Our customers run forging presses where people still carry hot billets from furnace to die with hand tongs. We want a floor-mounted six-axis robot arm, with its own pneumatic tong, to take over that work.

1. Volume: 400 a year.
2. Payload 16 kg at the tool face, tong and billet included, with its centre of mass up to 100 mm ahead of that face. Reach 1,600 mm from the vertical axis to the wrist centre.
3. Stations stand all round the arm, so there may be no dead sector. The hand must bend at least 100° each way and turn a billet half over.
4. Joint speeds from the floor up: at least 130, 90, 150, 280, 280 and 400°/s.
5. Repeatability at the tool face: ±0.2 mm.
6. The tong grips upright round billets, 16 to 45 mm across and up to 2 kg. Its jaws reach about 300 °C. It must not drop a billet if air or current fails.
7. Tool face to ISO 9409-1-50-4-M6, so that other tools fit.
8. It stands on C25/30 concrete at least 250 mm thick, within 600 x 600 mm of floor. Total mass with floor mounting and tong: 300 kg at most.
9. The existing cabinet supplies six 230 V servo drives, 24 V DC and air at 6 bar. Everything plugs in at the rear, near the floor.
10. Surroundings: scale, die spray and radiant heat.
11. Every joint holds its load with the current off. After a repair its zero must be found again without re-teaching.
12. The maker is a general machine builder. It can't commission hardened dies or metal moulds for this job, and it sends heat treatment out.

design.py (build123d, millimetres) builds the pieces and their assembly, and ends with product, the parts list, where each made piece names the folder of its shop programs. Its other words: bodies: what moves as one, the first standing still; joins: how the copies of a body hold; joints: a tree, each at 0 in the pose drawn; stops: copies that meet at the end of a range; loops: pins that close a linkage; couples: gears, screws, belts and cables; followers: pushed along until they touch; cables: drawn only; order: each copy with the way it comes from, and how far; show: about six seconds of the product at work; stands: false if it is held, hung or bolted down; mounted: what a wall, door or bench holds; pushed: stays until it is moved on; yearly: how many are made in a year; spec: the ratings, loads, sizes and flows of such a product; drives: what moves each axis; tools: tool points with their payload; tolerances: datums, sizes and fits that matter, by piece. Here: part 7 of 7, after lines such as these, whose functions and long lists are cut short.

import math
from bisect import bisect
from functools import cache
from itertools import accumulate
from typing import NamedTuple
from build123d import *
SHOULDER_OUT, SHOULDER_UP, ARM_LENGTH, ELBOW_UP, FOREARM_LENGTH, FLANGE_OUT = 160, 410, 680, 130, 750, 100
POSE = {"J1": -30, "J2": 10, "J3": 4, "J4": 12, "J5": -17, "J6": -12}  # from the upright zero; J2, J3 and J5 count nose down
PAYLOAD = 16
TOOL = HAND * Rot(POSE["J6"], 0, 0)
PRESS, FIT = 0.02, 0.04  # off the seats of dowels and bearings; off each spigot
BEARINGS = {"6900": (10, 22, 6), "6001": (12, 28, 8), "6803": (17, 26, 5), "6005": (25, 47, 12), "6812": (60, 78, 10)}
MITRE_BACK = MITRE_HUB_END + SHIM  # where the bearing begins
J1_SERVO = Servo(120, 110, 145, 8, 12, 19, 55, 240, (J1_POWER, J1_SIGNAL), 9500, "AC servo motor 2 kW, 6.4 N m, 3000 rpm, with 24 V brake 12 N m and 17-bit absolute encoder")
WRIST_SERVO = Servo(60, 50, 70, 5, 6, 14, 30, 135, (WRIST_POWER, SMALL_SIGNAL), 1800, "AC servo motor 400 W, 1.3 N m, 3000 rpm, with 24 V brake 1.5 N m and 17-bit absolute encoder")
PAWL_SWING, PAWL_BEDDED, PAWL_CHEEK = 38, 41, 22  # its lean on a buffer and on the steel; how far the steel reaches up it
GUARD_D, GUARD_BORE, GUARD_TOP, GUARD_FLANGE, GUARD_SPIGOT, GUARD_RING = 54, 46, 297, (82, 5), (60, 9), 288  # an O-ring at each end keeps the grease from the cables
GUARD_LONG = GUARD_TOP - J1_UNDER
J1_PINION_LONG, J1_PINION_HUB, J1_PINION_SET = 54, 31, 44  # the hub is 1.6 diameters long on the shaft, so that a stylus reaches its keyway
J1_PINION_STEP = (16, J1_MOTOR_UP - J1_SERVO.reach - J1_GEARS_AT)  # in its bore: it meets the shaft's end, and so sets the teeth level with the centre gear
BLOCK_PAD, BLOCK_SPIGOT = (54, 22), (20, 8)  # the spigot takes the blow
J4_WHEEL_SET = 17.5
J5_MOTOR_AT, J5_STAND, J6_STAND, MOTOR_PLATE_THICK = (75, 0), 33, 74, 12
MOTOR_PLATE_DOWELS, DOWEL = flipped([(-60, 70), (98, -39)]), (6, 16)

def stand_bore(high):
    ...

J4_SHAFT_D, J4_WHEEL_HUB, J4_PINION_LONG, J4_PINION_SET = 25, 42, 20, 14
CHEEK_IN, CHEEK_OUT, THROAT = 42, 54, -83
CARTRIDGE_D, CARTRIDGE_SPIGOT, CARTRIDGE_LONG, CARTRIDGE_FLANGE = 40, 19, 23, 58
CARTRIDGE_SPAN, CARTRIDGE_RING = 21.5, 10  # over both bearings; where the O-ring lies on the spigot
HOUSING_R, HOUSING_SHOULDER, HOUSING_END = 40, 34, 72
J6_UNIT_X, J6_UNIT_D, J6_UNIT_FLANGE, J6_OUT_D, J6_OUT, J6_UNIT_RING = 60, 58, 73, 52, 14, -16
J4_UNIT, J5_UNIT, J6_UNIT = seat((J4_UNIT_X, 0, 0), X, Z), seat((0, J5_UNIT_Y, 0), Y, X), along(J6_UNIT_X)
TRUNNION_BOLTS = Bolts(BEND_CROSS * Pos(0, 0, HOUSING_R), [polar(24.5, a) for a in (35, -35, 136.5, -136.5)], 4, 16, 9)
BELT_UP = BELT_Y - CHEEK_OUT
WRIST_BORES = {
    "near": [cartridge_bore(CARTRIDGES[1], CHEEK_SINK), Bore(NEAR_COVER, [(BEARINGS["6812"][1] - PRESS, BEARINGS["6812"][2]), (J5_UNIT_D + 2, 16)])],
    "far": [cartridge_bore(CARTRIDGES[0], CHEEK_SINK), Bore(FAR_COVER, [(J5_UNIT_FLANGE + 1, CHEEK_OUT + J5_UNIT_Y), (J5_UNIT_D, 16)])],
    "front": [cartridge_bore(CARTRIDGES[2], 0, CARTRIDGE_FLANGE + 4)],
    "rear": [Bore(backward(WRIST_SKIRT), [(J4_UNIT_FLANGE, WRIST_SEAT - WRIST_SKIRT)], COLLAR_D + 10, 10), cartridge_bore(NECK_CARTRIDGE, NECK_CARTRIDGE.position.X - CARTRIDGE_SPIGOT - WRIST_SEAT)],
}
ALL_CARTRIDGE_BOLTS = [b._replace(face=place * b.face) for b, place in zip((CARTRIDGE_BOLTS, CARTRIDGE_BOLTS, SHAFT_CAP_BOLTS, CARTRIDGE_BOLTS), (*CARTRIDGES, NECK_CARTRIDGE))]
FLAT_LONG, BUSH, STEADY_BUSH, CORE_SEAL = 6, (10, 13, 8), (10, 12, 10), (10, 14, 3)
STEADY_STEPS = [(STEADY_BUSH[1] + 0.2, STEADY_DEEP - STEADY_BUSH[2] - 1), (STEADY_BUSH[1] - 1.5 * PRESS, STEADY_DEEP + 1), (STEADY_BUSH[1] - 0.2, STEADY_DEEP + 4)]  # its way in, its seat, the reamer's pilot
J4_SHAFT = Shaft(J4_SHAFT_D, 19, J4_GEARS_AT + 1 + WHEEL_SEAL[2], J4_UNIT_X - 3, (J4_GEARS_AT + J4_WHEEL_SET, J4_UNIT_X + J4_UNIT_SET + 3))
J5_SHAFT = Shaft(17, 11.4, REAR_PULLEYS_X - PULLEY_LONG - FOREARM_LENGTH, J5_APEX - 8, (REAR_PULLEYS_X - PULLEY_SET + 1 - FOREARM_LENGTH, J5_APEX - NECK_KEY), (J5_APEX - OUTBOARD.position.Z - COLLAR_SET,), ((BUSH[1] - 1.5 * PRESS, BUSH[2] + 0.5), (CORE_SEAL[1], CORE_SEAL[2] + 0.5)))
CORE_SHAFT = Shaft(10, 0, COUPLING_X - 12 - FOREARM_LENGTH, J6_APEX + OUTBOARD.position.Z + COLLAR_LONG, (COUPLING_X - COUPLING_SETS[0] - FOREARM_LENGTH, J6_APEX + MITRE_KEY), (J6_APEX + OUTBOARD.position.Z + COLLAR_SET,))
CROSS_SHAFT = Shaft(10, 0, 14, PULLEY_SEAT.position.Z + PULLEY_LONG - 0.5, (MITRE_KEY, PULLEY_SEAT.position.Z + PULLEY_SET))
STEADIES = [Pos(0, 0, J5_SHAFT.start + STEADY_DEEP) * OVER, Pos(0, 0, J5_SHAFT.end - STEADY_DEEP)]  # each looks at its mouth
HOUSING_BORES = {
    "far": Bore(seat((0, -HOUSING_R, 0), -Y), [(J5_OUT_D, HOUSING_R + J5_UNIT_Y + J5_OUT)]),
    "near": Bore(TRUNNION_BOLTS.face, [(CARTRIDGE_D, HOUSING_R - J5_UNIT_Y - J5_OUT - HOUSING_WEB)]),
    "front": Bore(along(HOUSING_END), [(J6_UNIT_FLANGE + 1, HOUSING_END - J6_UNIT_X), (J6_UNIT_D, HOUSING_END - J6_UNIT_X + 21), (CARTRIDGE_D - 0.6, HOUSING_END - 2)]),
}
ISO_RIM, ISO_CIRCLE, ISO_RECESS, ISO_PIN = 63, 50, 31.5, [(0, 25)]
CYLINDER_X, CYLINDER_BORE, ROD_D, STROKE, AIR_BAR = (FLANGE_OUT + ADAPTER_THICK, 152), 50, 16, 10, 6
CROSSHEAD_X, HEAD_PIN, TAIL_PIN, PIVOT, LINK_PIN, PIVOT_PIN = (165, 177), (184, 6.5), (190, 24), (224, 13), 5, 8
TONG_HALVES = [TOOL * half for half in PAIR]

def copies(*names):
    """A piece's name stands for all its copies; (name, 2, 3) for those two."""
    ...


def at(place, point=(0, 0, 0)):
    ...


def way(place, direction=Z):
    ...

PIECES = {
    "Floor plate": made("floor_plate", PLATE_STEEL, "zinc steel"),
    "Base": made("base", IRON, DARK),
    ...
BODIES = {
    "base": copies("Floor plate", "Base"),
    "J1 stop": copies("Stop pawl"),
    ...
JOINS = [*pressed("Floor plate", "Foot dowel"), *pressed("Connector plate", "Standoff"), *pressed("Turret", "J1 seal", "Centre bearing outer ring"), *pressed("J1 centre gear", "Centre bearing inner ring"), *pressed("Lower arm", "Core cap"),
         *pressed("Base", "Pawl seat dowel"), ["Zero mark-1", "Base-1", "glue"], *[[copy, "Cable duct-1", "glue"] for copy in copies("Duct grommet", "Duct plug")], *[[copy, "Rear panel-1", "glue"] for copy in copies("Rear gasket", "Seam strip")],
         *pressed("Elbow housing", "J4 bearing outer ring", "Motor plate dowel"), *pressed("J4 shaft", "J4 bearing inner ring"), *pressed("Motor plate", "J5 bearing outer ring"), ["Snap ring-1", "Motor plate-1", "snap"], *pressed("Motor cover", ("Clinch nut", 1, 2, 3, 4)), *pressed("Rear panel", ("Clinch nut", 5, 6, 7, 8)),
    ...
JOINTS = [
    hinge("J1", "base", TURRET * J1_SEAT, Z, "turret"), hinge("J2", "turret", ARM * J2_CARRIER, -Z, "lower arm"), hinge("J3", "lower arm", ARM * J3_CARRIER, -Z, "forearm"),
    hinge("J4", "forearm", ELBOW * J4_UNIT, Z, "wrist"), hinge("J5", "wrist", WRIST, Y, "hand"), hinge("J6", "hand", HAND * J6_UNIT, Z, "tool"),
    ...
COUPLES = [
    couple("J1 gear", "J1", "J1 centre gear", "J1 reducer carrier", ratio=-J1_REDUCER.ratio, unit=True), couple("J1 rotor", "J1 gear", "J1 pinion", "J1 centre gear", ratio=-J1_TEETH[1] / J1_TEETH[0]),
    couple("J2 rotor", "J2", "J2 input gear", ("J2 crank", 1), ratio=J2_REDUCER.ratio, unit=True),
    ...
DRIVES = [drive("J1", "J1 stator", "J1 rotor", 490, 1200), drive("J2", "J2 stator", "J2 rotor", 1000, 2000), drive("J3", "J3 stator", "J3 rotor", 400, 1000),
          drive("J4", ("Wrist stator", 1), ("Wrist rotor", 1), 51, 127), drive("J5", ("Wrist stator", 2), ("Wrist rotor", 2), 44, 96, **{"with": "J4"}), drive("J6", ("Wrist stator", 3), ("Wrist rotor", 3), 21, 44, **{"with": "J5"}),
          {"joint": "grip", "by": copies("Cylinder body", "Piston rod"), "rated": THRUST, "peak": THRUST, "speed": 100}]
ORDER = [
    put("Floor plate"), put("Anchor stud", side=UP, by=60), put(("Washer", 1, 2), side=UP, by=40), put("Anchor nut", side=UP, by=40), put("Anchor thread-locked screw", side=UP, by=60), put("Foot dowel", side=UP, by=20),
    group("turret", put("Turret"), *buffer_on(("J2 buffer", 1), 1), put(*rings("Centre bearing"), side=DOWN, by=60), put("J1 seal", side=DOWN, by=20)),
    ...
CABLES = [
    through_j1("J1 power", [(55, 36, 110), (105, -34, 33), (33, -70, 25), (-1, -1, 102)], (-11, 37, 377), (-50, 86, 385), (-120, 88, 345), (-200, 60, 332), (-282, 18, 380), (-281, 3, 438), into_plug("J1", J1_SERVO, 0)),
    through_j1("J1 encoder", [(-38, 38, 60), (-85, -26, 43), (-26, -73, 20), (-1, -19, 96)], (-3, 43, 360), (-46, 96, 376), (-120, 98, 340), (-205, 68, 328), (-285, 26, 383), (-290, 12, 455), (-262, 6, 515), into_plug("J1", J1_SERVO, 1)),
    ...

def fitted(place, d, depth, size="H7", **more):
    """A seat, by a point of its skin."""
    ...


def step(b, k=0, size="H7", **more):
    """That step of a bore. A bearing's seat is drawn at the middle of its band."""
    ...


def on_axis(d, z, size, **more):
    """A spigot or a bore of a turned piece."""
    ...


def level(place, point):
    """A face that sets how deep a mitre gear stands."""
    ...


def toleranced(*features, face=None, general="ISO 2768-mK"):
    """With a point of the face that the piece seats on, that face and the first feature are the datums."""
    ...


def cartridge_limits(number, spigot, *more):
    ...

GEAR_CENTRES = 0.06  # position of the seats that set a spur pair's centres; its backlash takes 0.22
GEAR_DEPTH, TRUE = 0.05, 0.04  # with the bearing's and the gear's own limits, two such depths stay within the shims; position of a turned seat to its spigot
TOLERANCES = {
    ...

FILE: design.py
    "Guard tube": toleranced(on_axis(GUARD_SPIGOT[0], 1.5, "h8"), on_axis(GUARD_D - 0.05, GUARD_LONG - 4, "h8", position=TRUE), face=[0, GUARD_FLANGE[0] / 2 - 3, 0]),
    **{name: toleranced(on_axis(s.d, (s.start + s.end) / 2, "js6")) for name, s in (("J4 shaft", J4_SHAFT), ("Core shaft", CORE_SHAFT), ("Cross shaft", CROSS_SHAFT))},
    "J5 shaft": toleranced(on_axis(J5_SHAFT.d, (J5_SHAFT.start + J5_SHAFT.end) / 2, "js6"), on_axis(J5_SHAFT.mouths[0][0], J5_SHAFT.start + 4, "H7"), on_axis(CORE_SEAL[1], J5_SHAFT.end - 2, "H8"), *[fitted(place, STEADY_STEPS[1][0], -5) for place in STEADIES]),
    "J1 pinion": toleranced(on_axis(J1_SERVO.shaft, J1_PINION_SET, "H7"), face=[0, (J1_SERVO.shaft + J1_PINION_STEP[0]) / 4, J1_PINION_STEP[1]]),
    **{name: toleranced(on_axis(d, z, "H7")) for name, d, z in (("J4 pinion", WRIST_SERVO.shaft, J4_PINION_SET), ("J4 wheel", J4_SHAFT_D, J4_WHEEL_SET))},
    **{name: toleranced(step(stand_bore(high))) for name, high in (("J5 motor stand", J5_STAND), ("J6 motor stand", J6_STAND))},
    **{f"{axis} stop block": toleranced(on_axis(BLOCK_SPIGOT[0] - FIT, -4, "js8")) for axis in ("J2", "J3")},
    "Eccentric": toleranced(on_axis(BEARINGS["6001"][0] + PRESS / 2, BELT_UP, "js6")),
    "Tong adapter": toleranced(on_axis(ISO_RECESS - FIT, FLANGE_OUT - 2, "js8"), fitted(Pos(*ISO_PIN[0], FLANGE_OUT), DOWEL[0] - PRESS, -4, position=TRUE), face=[0, -25, FLANGE_OUT]),
    "Wrist body": toleranced(step(WRIST_BORES["near"][1], 0, "JS7"), step(WRIST_BORES["far"][1], 1, position=GEAR_CENTRES), *[step(WRIST_BORES[side][0], 1, position=GEAR_CENTRES) for side in ("near", "far")], step(WRIST_BORES["rear"][0]), step(WRIST_BORES["rear"][1], 1), step(WRIST_BORES["front"][0]),
                             *[level(b.face, (-25, 0, 0)) for b in ALL_CARTRIDGE_BOLTS], face=[-70, CHEEK_OUT, -20]),
    "Tilting housing": toleranced(step(HOUSING_BORES["far"]), fitted(HOUSING_BORES["near"].face * Rot(0, 0, 180), CARTRIDGE_D, 6), step(HOUSING_BORES["front"], 1), level(TRUNNION_BOLTS.face, (0, 25, 0)), level(J6_UNIT, (33, 0, 0))),
    "Cartridge": cartridge_limits("6900", CARTRIDGE_SPIGOT), "Neck cartridge": cartridge_limits("6803", CARTRIDGE_SPIGOT),
    "Trunnion": cartridge_limits("6900", HOUSING_R - MITRE_BACK, on_axis(BEARINGS["6812"][0], CARTRIDGE_SPAN, "js6", position=TRUE)),
    "Tool flange": toleranced(fitted(Pos(0, 0, FLANGE_OUT), ISO_RECESS, 3), fitted(Pos(0, 0, FLANGE_OUT), ISO_RIM, 3, "h8"), on_axis(J6_OUT_D + FIT, J6_UNIT_X + J6_OUT - 1, "JS7"),
                              fitted(Pos(*ISO_PIN[0], FLANGE_OUT), DOWEL[0] + PRESS, 4, position=TRUE), face=[0, -25, FLANGE_OUT], general="ISO 2768-fH"),
    "together": [["Base", "Pawl seat"]],
}

product = {
    "name": "Six-axis industrial robot arm, 16 kg, 1600 mm, with forging tong",
    "yearly": 400,
    "pieces": PIECES,
    "bodies": BODIES,
    "joins": JOINS,
    "joints": JOINTS,
    "loops": [{"between": [f"{side} link", f"{side} finger"], "at": at(half * Pos(TAIL_PIN)), "axis": way(half)} for side, half in zip(("near", "far"), TONG_HALVES)],
    "stops": [{"joint": "grip", "at": end, "between": copies("Piston rod", "Cylinder body")} for end in (-STROKE, 0)] + [{"joint": "J1 stop", "at": end, "between": copies("Stop pawl", ("J1 buffer", k))} for k, end in ((1, 0), (2, 2 * PAWL_SWING))],
    "followers": [{"joint": "J1 stop", "between": copies("Stop pawl", "Turret"), "pushed": True}],
    "couples": COUPLES,
    "drives": DRIVES,
    "tools": [{"on": "Tool flange-1", "at": at(TOOL, (FLANGE_OUT, 0, 0)), "payload_kg": PAYLOAD}],  # the tong counts toward it
    "tolerances": TOLERANCES,
    "cables": CABLES,
    "order": ORDER,
    "show": [{"move": {"grip": -STROKE, "J1": -25, "J2": 25, "J3": 10, "J4": -12, "J5": -30, "J6": 12}, "seconds": 1.3}, {"move": {"grip": 0}, "seconds": 0.3},
             {"move": {"J1": 30, "J2": -15, "J3": 5, "J4": 40, "J5": 10, "J6": 90}, "seconds": 1.3}, {"move": {"J1": 85, "J2": 30, "J3": -5, "J4": -12, "J5": -20, "J6": 192}, "seconds": 1.4},
             {"move": {"grip": -STROKE}, "seconds": 0.3}, {"move": {"grip": 0, **{axis: 0 for axis in POSE}}, "seconds": 1.6}],
    "stands": False,
    "mounted": copies("Floor plate", "Anchor stud", "Anchor thread-locked screw"),
    "spec": {"grams": 269000},
}
